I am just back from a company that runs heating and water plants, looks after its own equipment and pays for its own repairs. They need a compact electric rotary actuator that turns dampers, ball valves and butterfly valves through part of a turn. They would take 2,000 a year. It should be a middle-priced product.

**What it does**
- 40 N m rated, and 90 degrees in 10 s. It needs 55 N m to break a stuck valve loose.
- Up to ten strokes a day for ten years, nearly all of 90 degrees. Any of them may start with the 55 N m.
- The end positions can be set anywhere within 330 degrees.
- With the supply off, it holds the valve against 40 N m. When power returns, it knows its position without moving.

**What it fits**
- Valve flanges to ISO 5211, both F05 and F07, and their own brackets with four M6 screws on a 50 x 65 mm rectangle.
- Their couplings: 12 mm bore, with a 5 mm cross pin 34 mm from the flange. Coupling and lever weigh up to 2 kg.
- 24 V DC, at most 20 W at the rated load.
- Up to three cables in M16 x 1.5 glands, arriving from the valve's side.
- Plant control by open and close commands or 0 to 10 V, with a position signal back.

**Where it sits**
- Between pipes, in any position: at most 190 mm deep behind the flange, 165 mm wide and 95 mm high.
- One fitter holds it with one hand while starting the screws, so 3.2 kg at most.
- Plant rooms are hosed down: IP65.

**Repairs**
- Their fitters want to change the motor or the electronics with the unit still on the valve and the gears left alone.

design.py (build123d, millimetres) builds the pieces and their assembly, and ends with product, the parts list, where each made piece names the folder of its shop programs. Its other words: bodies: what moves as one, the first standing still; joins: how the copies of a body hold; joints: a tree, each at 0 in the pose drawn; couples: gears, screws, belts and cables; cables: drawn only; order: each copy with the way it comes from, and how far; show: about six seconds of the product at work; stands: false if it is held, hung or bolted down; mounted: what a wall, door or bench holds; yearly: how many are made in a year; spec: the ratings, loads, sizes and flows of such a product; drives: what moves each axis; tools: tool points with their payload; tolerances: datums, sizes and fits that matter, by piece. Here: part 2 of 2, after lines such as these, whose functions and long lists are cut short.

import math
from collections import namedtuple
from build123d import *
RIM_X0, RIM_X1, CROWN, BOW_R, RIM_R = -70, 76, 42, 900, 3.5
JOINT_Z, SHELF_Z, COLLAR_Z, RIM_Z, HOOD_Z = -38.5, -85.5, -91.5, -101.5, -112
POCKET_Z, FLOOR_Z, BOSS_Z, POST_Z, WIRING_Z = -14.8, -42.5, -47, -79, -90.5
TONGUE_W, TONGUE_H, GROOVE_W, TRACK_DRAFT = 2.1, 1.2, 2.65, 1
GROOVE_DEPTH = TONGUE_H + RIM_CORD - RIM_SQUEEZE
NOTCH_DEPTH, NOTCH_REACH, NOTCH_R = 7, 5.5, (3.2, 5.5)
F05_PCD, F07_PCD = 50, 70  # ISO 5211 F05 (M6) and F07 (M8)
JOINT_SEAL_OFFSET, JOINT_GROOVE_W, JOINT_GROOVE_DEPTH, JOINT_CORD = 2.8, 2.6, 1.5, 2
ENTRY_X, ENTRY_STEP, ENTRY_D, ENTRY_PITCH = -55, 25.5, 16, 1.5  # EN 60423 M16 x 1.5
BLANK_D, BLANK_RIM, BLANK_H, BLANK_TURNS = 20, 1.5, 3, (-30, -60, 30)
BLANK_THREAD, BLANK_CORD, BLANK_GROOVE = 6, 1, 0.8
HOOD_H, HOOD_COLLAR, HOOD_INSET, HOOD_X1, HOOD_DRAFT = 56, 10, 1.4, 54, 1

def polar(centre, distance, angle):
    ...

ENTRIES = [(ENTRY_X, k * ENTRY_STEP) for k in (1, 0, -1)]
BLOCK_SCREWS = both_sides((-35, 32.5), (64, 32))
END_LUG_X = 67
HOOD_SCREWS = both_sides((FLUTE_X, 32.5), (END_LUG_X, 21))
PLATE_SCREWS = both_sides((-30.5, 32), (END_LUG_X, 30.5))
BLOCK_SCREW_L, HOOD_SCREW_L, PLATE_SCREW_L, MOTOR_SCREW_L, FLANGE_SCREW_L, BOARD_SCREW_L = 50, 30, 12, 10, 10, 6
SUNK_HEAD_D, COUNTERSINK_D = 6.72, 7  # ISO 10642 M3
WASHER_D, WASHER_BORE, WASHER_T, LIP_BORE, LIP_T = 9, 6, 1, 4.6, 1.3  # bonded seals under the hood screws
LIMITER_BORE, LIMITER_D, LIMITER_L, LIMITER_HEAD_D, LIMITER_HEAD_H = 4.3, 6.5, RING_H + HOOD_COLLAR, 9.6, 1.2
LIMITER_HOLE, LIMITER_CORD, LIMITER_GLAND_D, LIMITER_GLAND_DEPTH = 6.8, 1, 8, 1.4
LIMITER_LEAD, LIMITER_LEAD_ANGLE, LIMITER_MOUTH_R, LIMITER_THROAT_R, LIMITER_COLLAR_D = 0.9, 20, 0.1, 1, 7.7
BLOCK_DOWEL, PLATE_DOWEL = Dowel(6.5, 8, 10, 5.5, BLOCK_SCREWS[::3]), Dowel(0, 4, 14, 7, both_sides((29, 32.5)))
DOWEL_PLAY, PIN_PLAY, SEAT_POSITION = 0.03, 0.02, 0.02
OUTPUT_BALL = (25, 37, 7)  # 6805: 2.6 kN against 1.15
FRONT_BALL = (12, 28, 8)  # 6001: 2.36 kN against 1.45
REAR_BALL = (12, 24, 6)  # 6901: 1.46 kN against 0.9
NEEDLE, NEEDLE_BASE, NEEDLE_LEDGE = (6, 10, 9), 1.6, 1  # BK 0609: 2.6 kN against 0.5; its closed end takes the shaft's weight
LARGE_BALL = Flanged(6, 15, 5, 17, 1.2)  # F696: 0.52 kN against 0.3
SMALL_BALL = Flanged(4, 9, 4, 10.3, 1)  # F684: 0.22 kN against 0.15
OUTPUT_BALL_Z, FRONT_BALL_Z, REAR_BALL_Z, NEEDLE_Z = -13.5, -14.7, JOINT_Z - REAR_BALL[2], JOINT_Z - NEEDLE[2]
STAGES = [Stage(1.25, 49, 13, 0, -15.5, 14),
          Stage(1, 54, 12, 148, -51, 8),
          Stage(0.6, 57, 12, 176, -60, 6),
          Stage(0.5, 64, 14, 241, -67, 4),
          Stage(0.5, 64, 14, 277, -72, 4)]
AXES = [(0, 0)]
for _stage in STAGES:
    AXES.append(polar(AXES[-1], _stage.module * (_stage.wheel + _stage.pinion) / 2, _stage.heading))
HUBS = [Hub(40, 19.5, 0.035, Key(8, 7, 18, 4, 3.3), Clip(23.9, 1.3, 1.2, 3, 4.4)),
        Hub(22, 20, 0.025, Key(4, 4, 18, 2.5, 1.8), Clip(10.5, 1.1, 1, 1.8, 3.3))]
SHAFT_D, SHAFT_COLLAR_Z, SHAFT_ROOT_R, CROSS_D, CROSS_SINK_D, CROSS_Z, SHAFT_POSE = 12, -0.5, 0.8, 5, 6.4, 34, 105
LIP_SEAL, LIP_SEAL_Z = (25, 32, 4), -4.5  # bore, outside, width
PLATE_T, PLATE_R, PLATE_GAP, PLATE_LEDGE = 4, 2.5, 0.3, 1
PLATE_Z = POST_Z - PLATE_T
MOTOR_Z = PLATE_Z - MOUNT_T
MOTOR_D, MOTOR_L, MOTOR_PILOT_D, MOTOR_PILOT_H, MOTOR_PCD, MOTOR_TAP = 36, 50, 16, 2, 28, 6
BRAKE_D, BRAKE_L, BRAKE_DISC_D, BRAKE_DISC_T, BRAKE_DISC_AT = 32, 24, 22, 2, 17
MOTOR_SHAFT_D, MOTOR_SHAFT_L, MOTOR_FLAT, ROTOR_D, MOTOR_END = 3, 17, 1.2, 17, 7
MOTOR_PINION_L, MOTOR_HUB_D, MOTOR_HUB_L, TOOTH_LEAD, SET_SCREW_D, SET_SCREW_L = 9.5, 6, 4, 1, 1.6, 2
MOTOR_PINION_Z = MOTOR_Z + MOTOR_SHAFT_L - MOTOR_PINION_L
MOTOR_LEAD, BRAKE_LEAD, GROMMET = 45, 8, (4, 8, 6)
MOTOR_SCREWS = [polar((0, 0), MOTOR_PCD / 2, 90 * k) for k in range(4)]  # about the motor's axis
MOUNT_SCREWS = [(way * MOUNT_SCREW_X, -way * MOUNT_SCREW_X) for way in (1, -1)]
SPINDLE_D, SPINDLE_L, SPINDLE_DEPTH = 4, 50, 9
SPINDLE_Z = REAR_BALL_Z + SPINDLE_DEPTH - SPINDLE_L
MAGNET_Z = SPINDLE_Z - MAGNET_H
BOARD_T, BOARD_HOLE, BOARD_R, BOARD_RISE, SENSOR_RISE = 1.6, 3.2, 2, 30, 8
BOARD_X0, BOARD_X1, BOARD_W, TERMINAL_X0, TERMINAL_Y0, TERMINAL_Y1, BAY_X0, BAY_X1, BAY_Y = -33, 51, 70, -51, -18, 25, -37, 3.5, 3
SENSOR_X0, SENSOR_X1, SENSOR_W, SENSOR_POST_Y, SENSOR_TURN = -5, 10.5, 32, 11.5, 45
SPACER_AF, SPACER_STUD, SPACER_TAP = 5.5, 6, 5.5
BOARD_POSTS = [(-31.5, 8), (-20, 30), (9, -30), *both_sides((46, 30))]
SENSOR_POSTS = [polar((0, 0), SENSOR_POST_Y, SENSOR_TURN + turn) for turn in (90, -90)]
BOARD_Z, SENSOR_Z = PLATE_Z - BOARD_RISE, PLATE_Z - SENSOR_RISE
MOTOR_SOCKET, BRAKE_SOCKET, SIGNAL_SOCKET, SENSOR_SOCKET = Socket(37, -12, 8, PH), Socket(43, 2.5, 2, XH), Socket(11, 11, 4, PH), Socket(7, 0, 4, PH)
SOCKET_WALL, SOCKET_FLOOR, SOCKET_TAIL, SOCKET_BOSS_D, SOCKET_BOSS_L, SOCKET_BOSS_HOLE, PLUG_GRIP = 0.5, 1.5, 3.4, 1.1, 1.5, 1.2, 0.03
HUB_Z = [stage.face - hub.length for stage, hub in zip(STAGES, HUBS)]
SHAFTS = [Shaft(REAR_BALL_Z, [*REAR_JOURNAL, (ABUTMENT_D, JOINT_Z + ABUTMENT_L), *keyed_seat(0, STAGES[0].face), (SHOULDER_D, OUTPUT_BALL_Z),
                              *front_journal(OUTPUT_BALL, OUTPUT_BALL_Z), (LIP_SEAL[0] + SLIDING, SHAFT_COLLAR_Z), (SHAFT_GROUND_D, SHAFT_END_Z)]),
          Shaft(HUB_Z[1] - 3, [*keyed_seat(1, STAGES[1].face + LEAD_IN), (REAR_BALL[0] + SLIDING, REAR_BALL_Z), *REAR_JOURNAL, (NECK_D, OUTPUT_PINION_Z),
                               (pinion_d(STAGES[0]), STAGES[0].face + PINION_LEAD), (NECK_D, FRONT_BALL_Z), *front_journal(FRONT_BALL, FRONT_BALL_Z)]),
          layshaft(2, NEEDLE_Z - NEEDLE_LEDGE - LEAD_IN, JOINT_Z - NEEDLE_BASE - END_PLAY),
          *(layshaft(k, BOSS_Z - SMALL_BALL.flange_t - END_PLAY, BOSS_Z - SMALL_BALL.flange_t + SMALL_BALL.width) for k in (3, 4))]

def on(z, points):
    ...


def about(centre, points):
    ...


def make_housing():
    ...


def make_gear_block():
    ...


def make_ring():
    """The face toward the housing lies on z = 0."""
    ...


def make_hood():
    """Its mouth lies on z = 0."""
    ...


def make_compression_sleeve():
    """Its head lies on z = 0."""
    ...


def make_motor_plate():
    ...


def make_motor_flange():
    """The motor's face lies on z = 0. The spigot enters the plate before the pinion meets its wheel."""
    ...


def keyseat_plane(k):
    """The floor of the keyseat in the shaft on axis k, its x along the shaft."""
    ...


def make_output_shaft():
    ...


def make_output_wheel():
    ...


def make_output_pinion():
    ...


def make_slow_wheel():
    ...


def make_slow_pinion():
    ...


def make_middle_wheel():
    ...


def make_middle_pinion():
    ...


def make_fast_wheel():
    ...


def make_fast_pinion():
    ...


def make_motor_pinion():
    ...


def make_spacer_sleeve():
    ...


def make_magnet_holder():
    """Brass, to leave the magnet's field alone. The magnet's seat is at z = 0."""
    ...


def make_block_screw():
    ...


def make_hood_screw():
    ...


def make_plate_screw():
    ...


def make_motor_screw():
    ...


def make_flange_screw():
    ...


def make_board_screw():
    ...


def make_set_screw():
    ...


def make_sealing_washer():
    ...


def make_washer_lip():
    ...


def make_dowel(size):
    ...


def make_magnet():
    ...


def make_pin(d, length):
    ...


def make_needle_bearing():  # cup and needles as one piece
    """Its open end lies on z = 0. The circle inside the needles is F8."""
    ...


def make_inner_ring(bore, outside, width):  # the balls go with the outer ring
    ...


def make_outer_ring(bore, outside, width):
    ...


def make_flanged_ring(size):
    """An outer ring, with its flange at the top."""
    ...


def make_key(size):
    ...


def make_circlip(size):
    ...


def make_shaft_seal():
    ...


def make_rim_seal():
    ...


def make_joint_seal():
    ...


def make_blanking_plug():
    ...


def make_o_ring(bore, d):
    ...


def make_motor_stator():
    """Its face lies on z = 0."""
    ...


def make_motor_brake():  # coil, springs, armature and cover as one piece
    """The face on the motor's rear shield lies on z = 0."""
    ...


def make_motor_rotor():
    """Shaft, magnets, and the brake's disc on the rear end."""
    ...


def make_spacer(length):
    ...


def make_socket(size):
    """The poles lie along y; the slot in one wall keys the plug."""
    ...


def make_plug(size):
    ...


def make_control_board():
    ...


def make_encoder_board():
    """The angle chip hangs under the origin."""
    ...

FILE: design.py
# ---------------------------------------------------------------- Assembly: the actuator lies on a long side, its shaft along +x

def place(point, z, turn=0, over=False):
    return Pos(0, 0, CROWN) * Location(Plane.YZ) * Pos(*point, z) * Rot(180 * over, 0, turn)


def world(x, y, z):
    return [z, x, y + CROWN]


# Each shaft's angle, so that its pinion's teeth stand in the gaps of the wheel that it drives
TURNS = [SHAFT_POSE]
for _stage in STAGES:
    TURNS.append((_stage.heading + 180 + (180 - (TURNS[-1] - _stage.heading) * _stage.wheel) / _stage.pinion) % 360)

SENSOR_PLUG_AT = polar((0, 0), SENSOR_SOCKET.x, SENSOR_TURN)

if __name__ == "__main__":
    centre = AXES[0]
    rear_inner, rear_outer = make_inner_ring(*REAR_BALL), make_outer_ring(*REAR_BALL)
    small_inner, small_outer, fast_wheel = make_inner_ring(*SMALL_BALL[:3]), make_flanged_ring(SMALL_BALL), make_fast_wheel()
    block_dowel, plate_dowel = make_dowel(BLOCK_DOWEL), make_pin(PLATE_DOWEL.d, PLATE_DOWEL.length)
    rim_seal, blanking_plug, plug_seal = make_rim_seal(), make_blanking_plug(), make_o_ring(ENTRY_D, BLANK_CORD)
    limiter, limiter_seal, washer, washer_lip = make_compression_sleeve(), make_o_ring(LIMITER_D, LIMITER_CORD), make_sealing_washer(), make_washer_lip()
    block_screw, plate_screw, hood_screw = make_block_screw(), make_plate_screw(), make_hood_screw()
    motor_screw, flange_screw, board_screw = make_motor_screw(), make_flange_screw(), make_board_screw()
    long_spacer, short_spacer = make_spacer(BOARD_RISE), make_spacer(SENSOR_RISE)
    encoder_socket, encoder_plug = make_socket(SENSOR_SOCKET), make_plug(SENSOR_SOCKET)
    small_sunk, large_sunk = (ball.width - ball.flange_t for ball in (SMALL_BALL, LARGE_BALL))
    small_places = [place(at, z, over=over) for z, over in ((BOSS_Z + small_sunk, True), (POST_Z - small_sunk, False)) for at in AXES[3:5]]
    deck_z = HOOD_Z - HOOD_COLLAR
    washer_z = deck_z - LIMITER_HEAD_H
    encoder_ends = [(SENSOR_PLUG_AT, SENSOR_Z - BOARD_T, -SENSOR_TURN), (SIGNAL_SOCKET[:2], BOARD_Z - BOARD_T, 0)]
    assembly = Compound(children=[
        place(centre, 0) * make_housing(),  # Housing-1
        place(centre, 0) * make_gear_block(),  # Gear block-1
        place(centre, RIM_Z, over=True) * make_ring(),  # Ring-1
        place(centre, HOOD_Z, over=True) * make_hood(),  # Hood-1
        place(centre, PLATE_Z) * make_motor_plate(),  # Motor plate-1
        place(centre, SHAFTS[0].start, TURNS[0]) * make_output_shaft(),  # Output shaft-1
        place(centre, HUB_Z[0], TURNS[0]) * make_output_wheel(),  # Output wheel-1
        place(centre, SHAFTS[0].start, TURNS[0]) * Location(keyseat_plane(0)) * make_key(HUBS[0].key),  # Output key-1
        place(centre, HUB_Z[0], TURNS[0], True) * make_circlip(HUBS[0].clip),  # Output circlip-1
        place(AXES[1], SHAFTS[1].start, TURNS[1]) * make_output_pinion(),  # Output pinion-1
        place(AXES[1], HUB_Z[1], TURNS[1]) * make_slow_wheel(),  # Slow wheel-1
        place(AXES[1], SHAFTS[1].start, TURNS[1]) * Location(keyseat_plane(1)) * make_key(HUBS[1].key),  # Pinion key-1
        place(AXES[1], HUB_Z[1], TURNS[1], True) * make_circlip(HUBS[1].clip),  # Pinion circlip-1
        place(AXES[1], STAGES[1].face) * make_spacer_sleeve(),  # Spacer sleeve-1
        place(centre, SPINDLE_Z) * make_pin(SPINDLE_D, SPINDLE_L),  # Sensor spindle-1
        place(centre, MAGNET_Z) * make_magnet_holder(),  # Magnet holder-1
        place(centre, MAGNET_Z) * make_magnet(),  # Magnet-1
        place(AXES[2], SHAFTS[2].start, TURNS[2]) * make_slow_pinion(),  # Slow pinion-1
        place(AXES[2], STAGES[2].face - STAGES[2].width, TURNS[2]) * make_middle_wheel(),  # Middle wheel-1
        place(AXES[3], SHAFTS[3].start, TURNS[3]) * make_middle_pinion(),  # Middle pinion-1
        place(AXES[4], SHAFTS[4].start, TURNS[4]) * make_fast_pinion(),  # Fast pinion-1
        *[place(AXES[k], STAGES[k].face - STAGES[k].width, TURNS[k]) * fast_wheel for k in (3, 4)],  # Fast wheel
        place(AXES[5], MOTOR_PINION_Z, TURNS[5]) * make_motor_pinion(),  # Motor pinion-1
        place(AXES[5], MOTOR_PINION_Z, TURNS[5]) * Location((MOTOR_FLAT + SET_SCREW_L, 0, MOTOR_HUB_L / 2), (0, 90, 0)) * make_set_screw(),  # Set screw-1
        place(AXES[5], MOTOR_Z) * make_motor_flange(),  # Motor flange-1
        place(AXES[5], MOTOR_Z) * make_motor_stator(),  # Motor stator-1
        place(AXES[5], MOTOR_Z, TURNS[5]) * make_motor_rotor(),  # Motor rotor-1
        place(AXES[5], MOTOR_Z - MOTOR_L) * make_motor_brake(),  # Motor brake-1
        place(centre, OUTPUT_BALL_Z) * make_inner_ring(*OUTPUT_BALL),  # Output bearing inner-1
        place(centre, OUTPUT_BALL_Z) * make_outer_ring(*OUTPUT_BALL),  # Output bearing outer-1
        place(centre, LIP_SEAL_Z) * make_shaft_seal(),  # Shaft seal-1
        *[place(at, REAR_BALL_Z) * rear_inner for at in AXES[:2]],  # Rear bearing inner
        *[place(at, REAR_BALL_Z) * rear_outer for at in AXES[:2]],  # Rear bearing outer
        place(AXES[1], FRONT_BALL_Z) * make_inner_ring(*FRONT_BALL),  # Front bearing inner-1
        place(AXES[1], FRONT_BALL_Z) * make_outer_ring(*FRONT_BALL),  # Front bearing outer-1
        place(AXES[2], NEEDLE_Z) * make_needle_bearing(),  # Needle bearing-1
        place(AXES[2], POST_Z - large_sunk) * make_inner_ring(*LARGE_BALL[:3]),  # Large bearing inner-1
        place(AXES[2], POST_Z - large_sunk) * make_flanged_ring(LARGE_BALL),  # Large bearing outer-1
        *[spot * small_inner for spot in small_places],  # Small bearing inner
        *[spot * small_outer for spot in small_places],  # Small bearing outer
        *[place(at, JOINT_Z - BLOCK_DOWEL.depth) * block_dowel for at in BLOCK_DOWEL.places],  # Block dowel
        *[place(at, POST_Z + PLATE_DOWEL.depth, over=True) * plate_dowel for at in PLATE_DOWEL.places],  # Plate dowel
        place(centre, JOINT_Z + JOINT_GROOVE_DEPTH / 2) * make_joint_seal(),  # Joint seal-1
        *[place(centre, z + way * (TONGUE_H + GROOVE_DEPTH) / 2) * rim_seal for z, way in ((RIM_Z, -1), (HOOD_Z, 1))],  # Rim seal
        *[place(at, SHELF_Z, turn) * blanking_plug for at, turn in zip(ENTRIES, BLANK_TURNS)],  # Blanking plug
        *[place(at, SHELF_Z + BLANK_GROOVE / 2) * plug_seal for at in ENTRIES],  # Plug seal
        *[place(at, -NOTCH_DEPTH) * block_screw for at in BLOCK_SCREWS],  # Block screw
        *[place(at, washer_z) * limiter for at in HOOD_SCREWS],  # Compression sleeve
        *[place(at, deck_z + LIMITER_LEAD + LIMITER_GLAND_DEPTH / 2) * limiter_seal for at in HOOD_SCREWS],  # Sleeve seal
        *[place(at, washer_z, over=True) * washer for at in HOOD_SCREWS],  # Sealing washer
        *[place(at, washer_z + (LIP_T - WASHER_T) / 2, over=True) * washer_lip for at in HOOD_SCREWS],  # Washer lip
        *[place(at, washer_z - WASHER_T, over=True) * hood_screw for at in HOOD_SCREWS],  # Hood screw
        *[place(at, PLATE_Z, over=True) * plate_screw for at in PLATE_SCREWS],  # Plate screw
        *[place(at, PLATE_Z - (COUNTERSINK_D - SUNK_HEAD_D) / 2) * motor_screw for at in about(AXES[5], MOTOR_SCREWS)],  # Motor screw
        *[place(at, MOTOR_Z, over=True) * flange_screw for at in about(AXES[5], MOUNT_SCREWS)],  # Flange screw
        *[place(at, PLATE_Z, over=True) * long_spacer for at in BOARD_POSTS],  # Long spacer
        *[place(at, PLATE_Z, over=True) * short_spacer for at in SENSOR_POSTS],  # Short spacer
        place(centre, BOARD_Z, over=True) * make_control_board(),  # Control board-1
        place(centre, SENSOR_Z, -SENSOR_TURN, True) * make_encoder_board(),  # Encoder board-1
        *[place((x, y), z - BOARD_T, over=True) * board_screw for x, y, z in on(BOARD_Z, BOARD_POSTS) + on(SENSOR_Z, SENSOR_POSTS)],  # Board screw
        place(MOTOR_SOCKET[:2], BOARD_Z - BOARD_T, over=True) * make_socket(MOTOR_SOCKET),  # Motor socket-1
        place(MOTOR_SOCKET[:2], BOARD_Z - BOARD_T - SOCKET_FLOOR, over=True) * make_plug(MOTOR_SOCKET),  # Motor plug-1
        place(BRAKE_SOCKET[:2], BOARD_Z - BOARD_T, over=True) * make_socket(BRAKE_SOCKET),  # Brake socket-1
        place(BRAKE_SOCKET[:2], BOARD_Z - BOARD_T - SOCKET_FLOOR, over=True) * make_plug(BRAKE_SOCKET),  # Brake plug-1
        *[place(at, z, turn, True) * encoder_socket for at, z, turn in encoder_ends],  # Encoder socket
        *[place(at, z - SOCKET_FLOOR, turn, True) * encoder_plug for at, z, turn in encoder_ends],  # Encoder plug
    ])

FRONT, REAR = [1, 0, 0], [-1, 0, 0]
SHAFT_NAMES = ["output", "output pinion", "slow shaft", "middle shaft", "fast shaft", "rotor"]
MESHES = [("Output pinion-1", "Output wheel-1"), ("Slow pinion-1", "Slow wheel-1"), ("Middle pinion-1", "Middle wheel-1"),
          ("Fast pinion-1", "Fast wheel-1"), ("Motor pinion-1", "Fast wheel-2")]
MOTOR = ("brushless DC motor 36 x 50, 24 V 12 W, 3000 rpm, 0.04 N m, 0.7 A, with Hall sensors, leads, "
         "and a spring-applied 0.1 N m brake 32 x 24 on its rear shaft")
LARGE_BEARING, SMALL_BEARING = "flanged ball bearing F696ZZ 6x15x5", "flanged ball bearing F684ZZ 4x9x4"
BONDED_SEAL = "bonded seal M4, 4.6x9x1"
BOARD_SOCKETS, BOARD_PLUGS = ([f"Motor {half}-1", f"Brake {half}-1", f"Encoder {half}-2"] for half in ("socket", "plug"))
RATED, PEAK, SPEED, SWING = 40, 55, 9, 165  # N m, N m, degrees a second, degrees each way
RISER = (BAY_X1 - 2.5, BAY_Y - 2.5)  # where the encoder's lead rises through the control board's bay


def copies(name, *numbers):
    return [f"{name}-{n}" for n in numbers]


def rings(bearing, n=1):
    return [f"{bearing} bearing {ring}-{n}" for ring in ("outer", "inner")]


def put(names, way, travel):
    return {"put": [names] if isinstance(names, str) else names, "from": way, "travel": travel}


def group(name, first, *steps):
    return {"group": name, "steps": [{"put": [first] if isinstance(first, str) else first}, *steps]}


def thread(male, d, pitch, z0, z1, at=(0, 0)):
    return {"male": male, "d": d, "pitch": pitch, "from": [*at, z0], "to": [*at, z1]}


def made(name, material, finish):
    return {name: {"folder": name.lower().replace(" ", "_"), "material": material, "finish": finish}}


def bought(name, material, finish, grams, **more):
    return {"bought": name, "material": material, "finish": finish, "grams": grams, **more}


def bought_spacer(length, grams):
    return bought(f"hexagon spacer M3 x {length}, male-female", "brass C360", "nickel", grams,
                  threads=[thread(True, 3, 0.5, 0, -SPACER_STUD), thread(False, 3, 0.5, length, length - SPACER_TAP)])


def in_line(datums, bores):
    """Bores that are held to a close position, each by a point on its axis."""
    return {"datums": [list(at) for at in datums], "features": [{"at": list(at), "position": SEAT_POSITION} for at in bores]}


def plug_top(socket):
    return BOARD_T + SOCKET_FLOOR + socket.series.plug


def motor_lead(d, z, socket):
    """A lead's way from its grommet on a can of diameter d, across the control board and down into its plug."""
    top = BOARD_Z - plug_top(socket)
    return [["frame", world(AXES[5][0] + (d + GROMMET[0]) / 2, AXES[5][1], z), [0, 1, 0]],
            ["frame", world(socket.x - (top - z), socket.y, z), [0, 1, 0]], ["frame", world(socket.x, socket.y, top), FRONT]]


def encoder_lead():
    """Up through the bay, and in a half circle down into its plug."""
    top, (x, y) = BOARD_Z - plug_top(SIGNAL_SOCKET), SIGNAL_SOCKET[:2]
    span = math.dist(RISER, (x, y))
    crest = world((RISER[0] + x) / 2, (RISER[1] + y) / 2, top - span / 2)
    return [["frame", world(*SENSOR_PLUG_AT, SENSOR_Z - plug_top(SENSOR_SOCKET)), REAR], ["frame", world(*RISER, BOARD_Z), REAR], ["frame", world(*RISER, top), REAR],
            ["frame", crest, [0, (x - RISER[0]) / span, (y - RISER[1]) / span]], ["frame", world(x, y, top), FRONT]]


def key_way(k, travel):
    return [0, *polar((0, 0), travel, TURNS[k])]


product = {
    "name": "Compact electric rotary actuator",
    "yearly": 2000,
    "pieces": {
        **made("Housing", "aluminium A380", "aluminium"),
        **made("Gear block", "aluminium 6061-T6", "#2c2e36 anodised aluminium"),
        **made("Ring", "PC", "#a8322c plastic"),
        **made("Hood", "PC", "#2e2f32 plastic"),
        **made("Motor plate", "mild steel S235", "zinc steel"),
        **made("Motor flange", "aluminium 6061-T6", "aluminium"),
        **made("Compression sleeve", "stainless steel 303", "stainless steel"),
        **made("Output shaft", "stainless steel 420", "stainless steel"),
        **made("Output wheel", "case-hardening steel 16MnCr5", "steel"),
        **made("Output pinion", "case-hardening steel 16MnCr5", "steel"),
        **made("Slow wheel", "case-hardening steel 16MnCr5", "steel"),
        **made("Slow pinion", "case-hardening steel 16MnCr5", "steel"),
        **made("Middle wheel", "alloy steel 42CrMo4", "steel"),
        **made("Middle pinion", "case-hardening steel 16MnCr5", "steel"),
        **made("Fast wheel", "alloy steel 42CrMo4", "steel"),
        **made("Fast pinion", "case-hardening steel 16MnCr5", "steel"),
        **made("Motor pinion", "case-hardening steel 16MnCr5", "steel"),
        **made("Spacer sleeve", "free-cutting steel 11SMnPb30", "steel"),
        **made("Magnet holder", "brass C360", "brass"),
        **made("Control board", "FR4", "green"),
        **made("Encoder board", "FR4", "green"),
        "Motor stator": bought(MOTOR, "steel", "black paint", 150, threads=[thread(False, 3, 0.5, 0, -MOTOR_TAP, at) for at in MOTOR_SCREWS]),
        "Motor rotor": bought(MOTOR, "steel", "steel", 50),
        "Motor brake": bought(MOTOR, "steel", "zinc steel", 75),
        "Needle bearing": bought("drawn cup needle roller bearing with closed end BK 0609", "steel", "steel", 2.6),
        "Shaft seal": bought("radial shaft seal G 25x32x4", "rubber NBR", "#1f9480 rubber", 2),
        "Rear bearing inner": {"bought": "BEARING 6901"},
        "Rear bearing outer": {"bought": "BEARING 6901"},
        "Front bearing inner": {"bought": "BEARING 6001"},
        "Front bearing outer": {"bought": "BEARING 6001"},
        "Output bearing inner": {"bought": "BEARING 6805"},
        "Output bearing outer": {"bought": "BEARING 6805"},
        "Large bearing inner": bought(LARGE_BEARING, "steel", "steel", 1.2),
        "Large bearing outer": bought(LARGE_BEARING, "steel", "steel", 3.1),
        "Small bearing inner": bought(SMALL_BEARING, "steel", "steel", 0.3),
        "Small bearing outer": bought(SMALL_BEARING, "steel", "steel", 0.8),
        "Output key": bought("parallel key DIN 6885 A 8x7x18", "steel C45", "steel", 7),
        "Pinion key": bought("parallel key DIN 6885 A 4x4x18", "steel C45", "steel", 2.2),
        "Output circlip": bought("circlip DIN 471 25x1.2", "spring steel", "blackened steel", 1.9, flexible=True),
        "Pinion circlip": bought("circlip DIN 471 11x1", "spring steel", "blackened steel", 0.5, flexible=True),
        "Joint seal": bought("O-ring 79x2", "rubber NBR", "black rubber", 1),
        "Rim seal": bought("O-ring 134x2, 50 Shore A", "rubber NBR", "black rubber", 1.7),
        "Sleeve seal": {"bought": f"ORING {LIMITER_D}x{LIMITER_CORD}"},
        "Plug seal": {"bought": "ORING 16x1"},
        "Blanking plug": bought("blanking screw plug M16x1.5, polyamide", "PA6", "black plastic", 2, threads=[thread(True, ENTRY_D, ENTRY_PITCH, 0, -BLANK_THREAD)]),
        "Magnet": {"bought": "MAGNET 6x2.5"},  # neodymium, magnetised across its diameter
        "Block dowel": bought("hollow dowel pin 8 h6 x 6.5 x 10, hardened and ground", "steel", "steel", 1.3),
        "Plate dowel": {"bought": f"ISO2338 {PLATE_DOWEL.d}x{PLATE_DOWEL.length}"},
        "Sensor spindle": {"bought": f"ISO2338 {SPINDLE_D}x{SPINDLE_L}", "material": "stainless steel 303", "finish": "stainless steel"},
        # The screws outside are plated in black zinc-nickel
        "Block screw": {"bought": f"ISO4762 M6x{BLOCK_SCREW_L}", "finish": "blackened steel"},
        "Hood screw": {"bought": f"ISO7380 M4x{HOOD_SCREW_L}", "finish": "blackened steel"},
        "Plate screw": {"bought": f"ISO4762 M4x{PLATE_SCREW_L}"},
        "Motor screw": {"bought": f"ISO10642 M3x{MOTOR_SCREW_L}"},
        "Flange screw": {"bought": f"ISO4762 M3x{FLANGE_SCREW_L}"},
        "Set screw": {"bought": f"ISO4026 M{SET_SCREW_D}x{SET_SCREW_L}"},
        "Board screw": {"bought": f"ISO4762 M3x{BOARD_SCREW_L}"},
        "Sealing washer": bought(BONDED_SEAL, "stainless steel 304", "stainless steel", 0.3),
        "Washer lip": bought(BONDED_SEAL, "rubber NBR", "black rubber", 0.02),
        "Long spacer": bought_spacer(BOARD_RISE, 6.5),
        "Short spacer": bought_spacer(SENSOR_RISE, 1.8),
        "Motor socket": bought("connector JST B8B-PH-K, 2 A", "PA6", "white plastic", 0.5),
        "Motor plug": bought("connector JST PHR-8, 2 A", "PA6", "white plastic", 0.4),
        "Brake socket": bought("connector JST B2B-XH-AM, 3 A", "PA6", "white plastic", 0.3),
        "Brake plug": bought("connector JST XHP-2, 3 A", "PA6", "white plastic", 0.2),
        "Encoder socket": bought("connector JST B4B-PH-K, 2 A", "PA6", "white plastic", 0.3),
        "Encoder plug": bought("connector JST PHR-4, 2 A", "PA6", "white plastic", 0.2),
    },
    "bodies": {
        "frame": ["Housing-1"],
        "output": ["Output shaft-1", "Output wheel-1", "Output key-1", "Output circlip-1", "Output bearing inner-1", "Rear bearing inner-1",
                   "Sensor spindle-1", "Magnet holder-1", "Magnet-1"],
        "output pinion": ["Output pinion-1", "Slow wheel-1", "Pinion key-1", "Pinion circlip-1", "Spacer sleeve-1", "Rear bearing inner-2",
                          "Front bearing inner-1"],
        "slow shaft": ["Slow pinion-1", "Middle wheel-1", "Large bearing inner-1"],
        "middle shaft": ["Middle pinion-1", "Fast wheel-1", *copies("Small bearing inner", 1, 3)],
        "fast shaft": ["Fast pinion-1", "Fast wheel-2", *copies("Small bearing inner", 2, 4)],
        "rotor": ["Motor rotor-1", "Motor pinion-1", "Set screw-1"],
    },
    "joins": [
        # Set screw, spacers, and the screws of motor, flange, plate and block also take a removable thread locker
        *[[name, "Housing-1", "press"] for name in [*copies("Rear bearing outer", 1, 2), "Needle bearing-1", *copies("Small bearing outer", 1, 2)]],
        *[[name, "Housing-1", "press"] for name in [*copies("Block dowel", 1, 2), *copies("Plate dowel", 1, 2)]],
        *[[name, "Motor plate-1", "press"] for name in ["Large bearing outer-1", *copies("Small bearing outer", 3, 4)]],
        ["Shaft seal-1", "Gear block-1", "press"],
        *[[name, "Output pinion-1", "press"] for name in ["Slow wheel-1", "Rear bearing inner-2", "Front bearing inner-1"]],
        *[[name, "Output shaft-1", "press"] for name in ["Output wheel-1", "Output bearing inner-1", "Rear bearing inner-1"]],
        ["Middle wheel-1", "Slow pinion-1", "press"], ["Fast wheel-1", "Middle pinion-1", "press"], ["Fast wheel-2", "Fast pinion-1", "press"],
        ["Magnet-1", "Magnet holder-1", "glue"], ["Magnet holder-1", "Sensor spindle-1", "glue"], ["Sensor spindle-1", "Output shaft-1", "glue"],
        *[[name, "Control board-1", "solder"] for name in BOARD_SOCKETS], ["Encoder socket-1", "Encoder board-1", "solder"],
        # The plugs hold by their contacts and a friction lock, and pull out by hand
        *[[plug, socket, "press"] for plug, socket in zip(BOARD_PLUGS, BOARD_SOCKETS)], ["Encoder plug-1", "Encoder socket-1", "press"],
    ],
    "joints": [{"name": name, "type": "hinge", "on": "frame", "moves": name, "at": world(*at, z), "axis": FRONT, **({"range": [-SWING, SWING]} if name == "output" else {})}
               for name, at, z in zip(SHAFT_NAMES, AXES, (POCKET_Z, JOINT_Z, BOSS_Z, BOSS_Z, BOSS_Z, PLATE_Z))],
    "couples": [{"follows": SHAFT_NAMES[k + 1], "drive": SHAFT_NAMES[k], "ratio": -stage.wheel / stage.pinion, "between": list(MESHES[k])}
                for k, stage in enumerate(STAGES)],
    # Every shaft runs in rolling bearings. The motor's 0.04 N m gives 52 N m through 1684 : 1 at 0.95 a stage, and 58 at the bridge's
    # cut-off of 0.78 A. The controller is set on the test bench to stop at the peak, and creeps over the last degrees to a taught end.
    # The rated load turns the motor back with 0.024 N m at most; with the supply off, the brake holds four times that.
    "drives": [{"joint": "output", "by": ["Motor stator-1", "Motor rotor-1"], "rated": RATED, "peak": PEAK, "speed": SPEED, "brake": True}],
    "tools": [{"on": "Output shaft-1", "at": world(0, 0, CROSS_Z), "payload_kg": 2}],
    # Rail 24 V, 0.9 A: the plant's supply, to terminal J1, fuse F1 (2 A) and diode D1. The unit is sold with its entries plugged:
    # the installer sets an M16 gland, which seals and grips his cable, and leads the cores up through the wiring bay to J1.
    # Rail 5 V, 50 mA: converter U1, for controller U2, the Hall sensors and the encoder.
    # Motor: three-phase bridge U3 (2.5 A peak) with shunt R1, through socket J2 and the first cable.
    # Hall sensors: inputs of U2, through J2 and the first cable.
    # Brake: 24 V, 0.1 A, released by Q1 while the motor runs; socket J4 and the second cable.
    # Encoder: MT6701 on the output's own axis, absolute over the whole range, on the I2C bus of U2; socket J3 and the third cable.
    # Commands on J1: open, close, and a 0 to 10 V setpoint that amplifier U4 reads against a signal ground of its own.
    # U4 runs on 24 V; Schottky diodes D6 and D7 clamp the two pins of U2 that it reaches to the 5 V rail.
    # Reports on J1: position as 2 to 10 V from U4, and floating contacts U5 to U7 (60 V, 0.1 A) for opened, closed and ready;
    # ready opens on a jam, a fault of the bridge or loss of supply. Keys and lamps serve to teach the ends, with the hood off.
    # There is no fan or stop button: the plant cuts the 24 V, and the brake closes.
    "cables": [
        {"d": 3.2, "finish": "black rubber", "through": motor_lead(MOTOR_D, MOTOR_Z - MOTOR_LEAD, MOTOR_SOCKET)},
        {"d": 2, "finish": "black rubber", "through": motor_lead(BRAKE_D, MOTOR_Z - MOTOR_L - BRAKE_LEAD, BRAKE_SOCKET)},
        {"d": 2.4, "finish": "grey rubber", "through": encoder_lead()},
    ],
    "order": [
        {"put": ["Housing-1"]},
        *[put(rings("Small", n), REAR, 70) for n in (1, 2)],
        put(copies("Plate dowel", 1, 2), REAR, 40),
        put(["Needle bearing-1", *copies("Block dowel", 1, 2)], FRONT, 20),
        *[put(rings("Rear", n), FRONT, 20) for n in (1, 2)],
        group("output", "Output shaft-1", put("Output key-1", key_way(0, 1), 15), put("Output wheel-1", REAR, 35),  # the wheel warmed to 150 C
              put("Output circlip-1", REAR, 15), put(rings("Output"), FRONT, 70), put("Sensor spindle-1", REAR, 15)),
        put("@output", FRONT, 60),  # both rear inner rings are backed up through the floor while their shafts go in
        group("output pinion", "Output pinion-1", put(rings("Front"), FRONT, 15)),
        put("@output pinion", FRONT, 85),
        put("Spacer sleeve-1", REAR, 65),
        {"put": ["Pinion key-1"], "path": [key_way(1, 5), [-60, 0, 0]]},
        put("Slow wheel-1", REAR, 60),  # warmed to 150 C, and pressed home with the pinion's front end on the anvil
        put("Pinion circlip-1", REAR, 45),
        group("block", "Gear block-1", put("Joint seal-1", REAR, 10)),
        put("@block", FRONT, 90),  # greased; it slides over both bearings, then onto the dowels
        put(copies("Block screw", 1, 2, 3, 4), FRONT, 60),
        put("Shaft seal-1", FRONT, 55),
        group("slow shaft", "Slow pinion-1", put("Middle wheel-1", REAR, 30)),
        put("@slow shaft", REAR, 70),
        group("middle shaft", "Middle pinion-1", put("Fast wheel-1", REAR, 30)),
        put("@middle shaft", REAR, 70),
        group("fast shaft", "Fast pinion-1", put("Fast wheel-2", REAR, 30)),
        put("@fast shaft", REAR, 70),
        group("plate", "Motor plate-1", put(rings("Large"), FRONT, 15), *[put(rings("Small", n), FRONT, 15) for n in (3, 4)]),
        put("@plate", REAR, 45),  # over the greased gears
        put(copies("Plate screw", 1, 2, 3, 4), REAR, 45),
        group("magnet", "Magnet holder-1", put("Magnet-1", REAR, 10)),
        put("@magnet", REAR, 30),
        group("motor", ["Motor stator-1", "Motor rotor-1", "Motor brake-1"], put("Motor pinion-1", FRONT, 15), put("Set screw-1", key_way(5, 1), 20),
              put("Motor flange-1", FRONT, 25), put(copies("Motor screw", 1, 2, 3, 4), FRONT, 25)),
        put("@motor", REAR, 40),  # turned on its spigot until the teeth drop in, then on to the screw holes
        put(copies("Flange screw", 1, 2), REAR, 90),
        put(copies("Short spacer", 1, 2), REAR, 90),
        group("encoder", "Encoder board-1", put("Encoder socket-1", REAR, 10)),
        put("@encoder", REAR, 80),
        put(copies("Board screw", 6, 7), REAR, 80),
        put("Encoder plug-1", REAR, 75),
        put(copies("Long spacer", 1, 2, 3, 4, 5), REAR, 90),
        group("control", "Control board-1", put(BOARD_SOCKETS, REAR, 20)),
        put("@control", REAR, 55),
        put(copies("Board screw", 1, 2, 3, 4, 5), REAR, 60),
        put(BOARD_PLUGS, REAR, 50),
        group("ring", "Ring-1", put("Rim seal-1", FRONT, 10), put("Rim seal-2", REAR, 10)),
        put("@ring", REAR, 65),
        put("Hood-1", REAR, 60),
        *[step for n in (1, 2, 3, 4)  # the O-rings take a film of silicone grease
          for step in (group(f"sleeve {n}", f"Compression sleeve-{n}", put(f"Sleeve seal-{n}", FRONT, 25)), put(f"@sleeve {n}", REAR, 75))],
        *[put([f"Sealing washer-{n}", f"Washer lip-{n}"], REAR, 55) for n in (1, 2, 3, 4)],
        put(copies("Hood screw", 1, 2, 3, 4), REAR, 80),  # 2 N m, metal on metal
        *[step for n in (1, 2, 3) for step in (group(f"plug {n}", f"Blanking plug-{n}", put(f"Plug seal-{n}", REAR, 12)), put(f"@plug {n}", FRONT, 100))],
    ],
    # The slow shaft's needle bearing bears 0.03 of offset: its two seats and the pins between them are placed closely
    "tolerances": {
        "Housing": in_line([(END_LUG_X, 0, JOINT_Z), *on(JOINT_Z - REAR_BALL[2] / 2, AXES[:2])],
                           on(JOINT_Z - NEEDLE[2] / 2, AXES[2:3]) + on(POST_Z + PLATE_DOWEL.depth / 2, PLATE_DOWEL.places)),
        "Motor plate": in_line([(END_LUG_X, 0, PLATE_T), *on(PLATE_T / 2, PLATE_DOWEL.places)], on(PLATE_T / 2, AXES[2:3] + PLATE_DOWEL.places)),
    },
    "stands": False,
    "mounted": ["Gear block-1"],
    "show": [{"move": {"output": 90}, "seconds": 1.5}, {"move": {"output": -90}, "seconds": 3}, {"move": {"output": 0}, "seconds": 1.5}],
    "spec": {"grams": 2600,
             "volts": 24, "watts": 20, "ip": 65,
             "loads": [{"joint": "output", "newton_metres": RATED}],
             "mates": [["Gear block-1", f"PCD {F05_PCD}"], ["Gear block-1", f"PCD {F07_PCD}"]]},
}
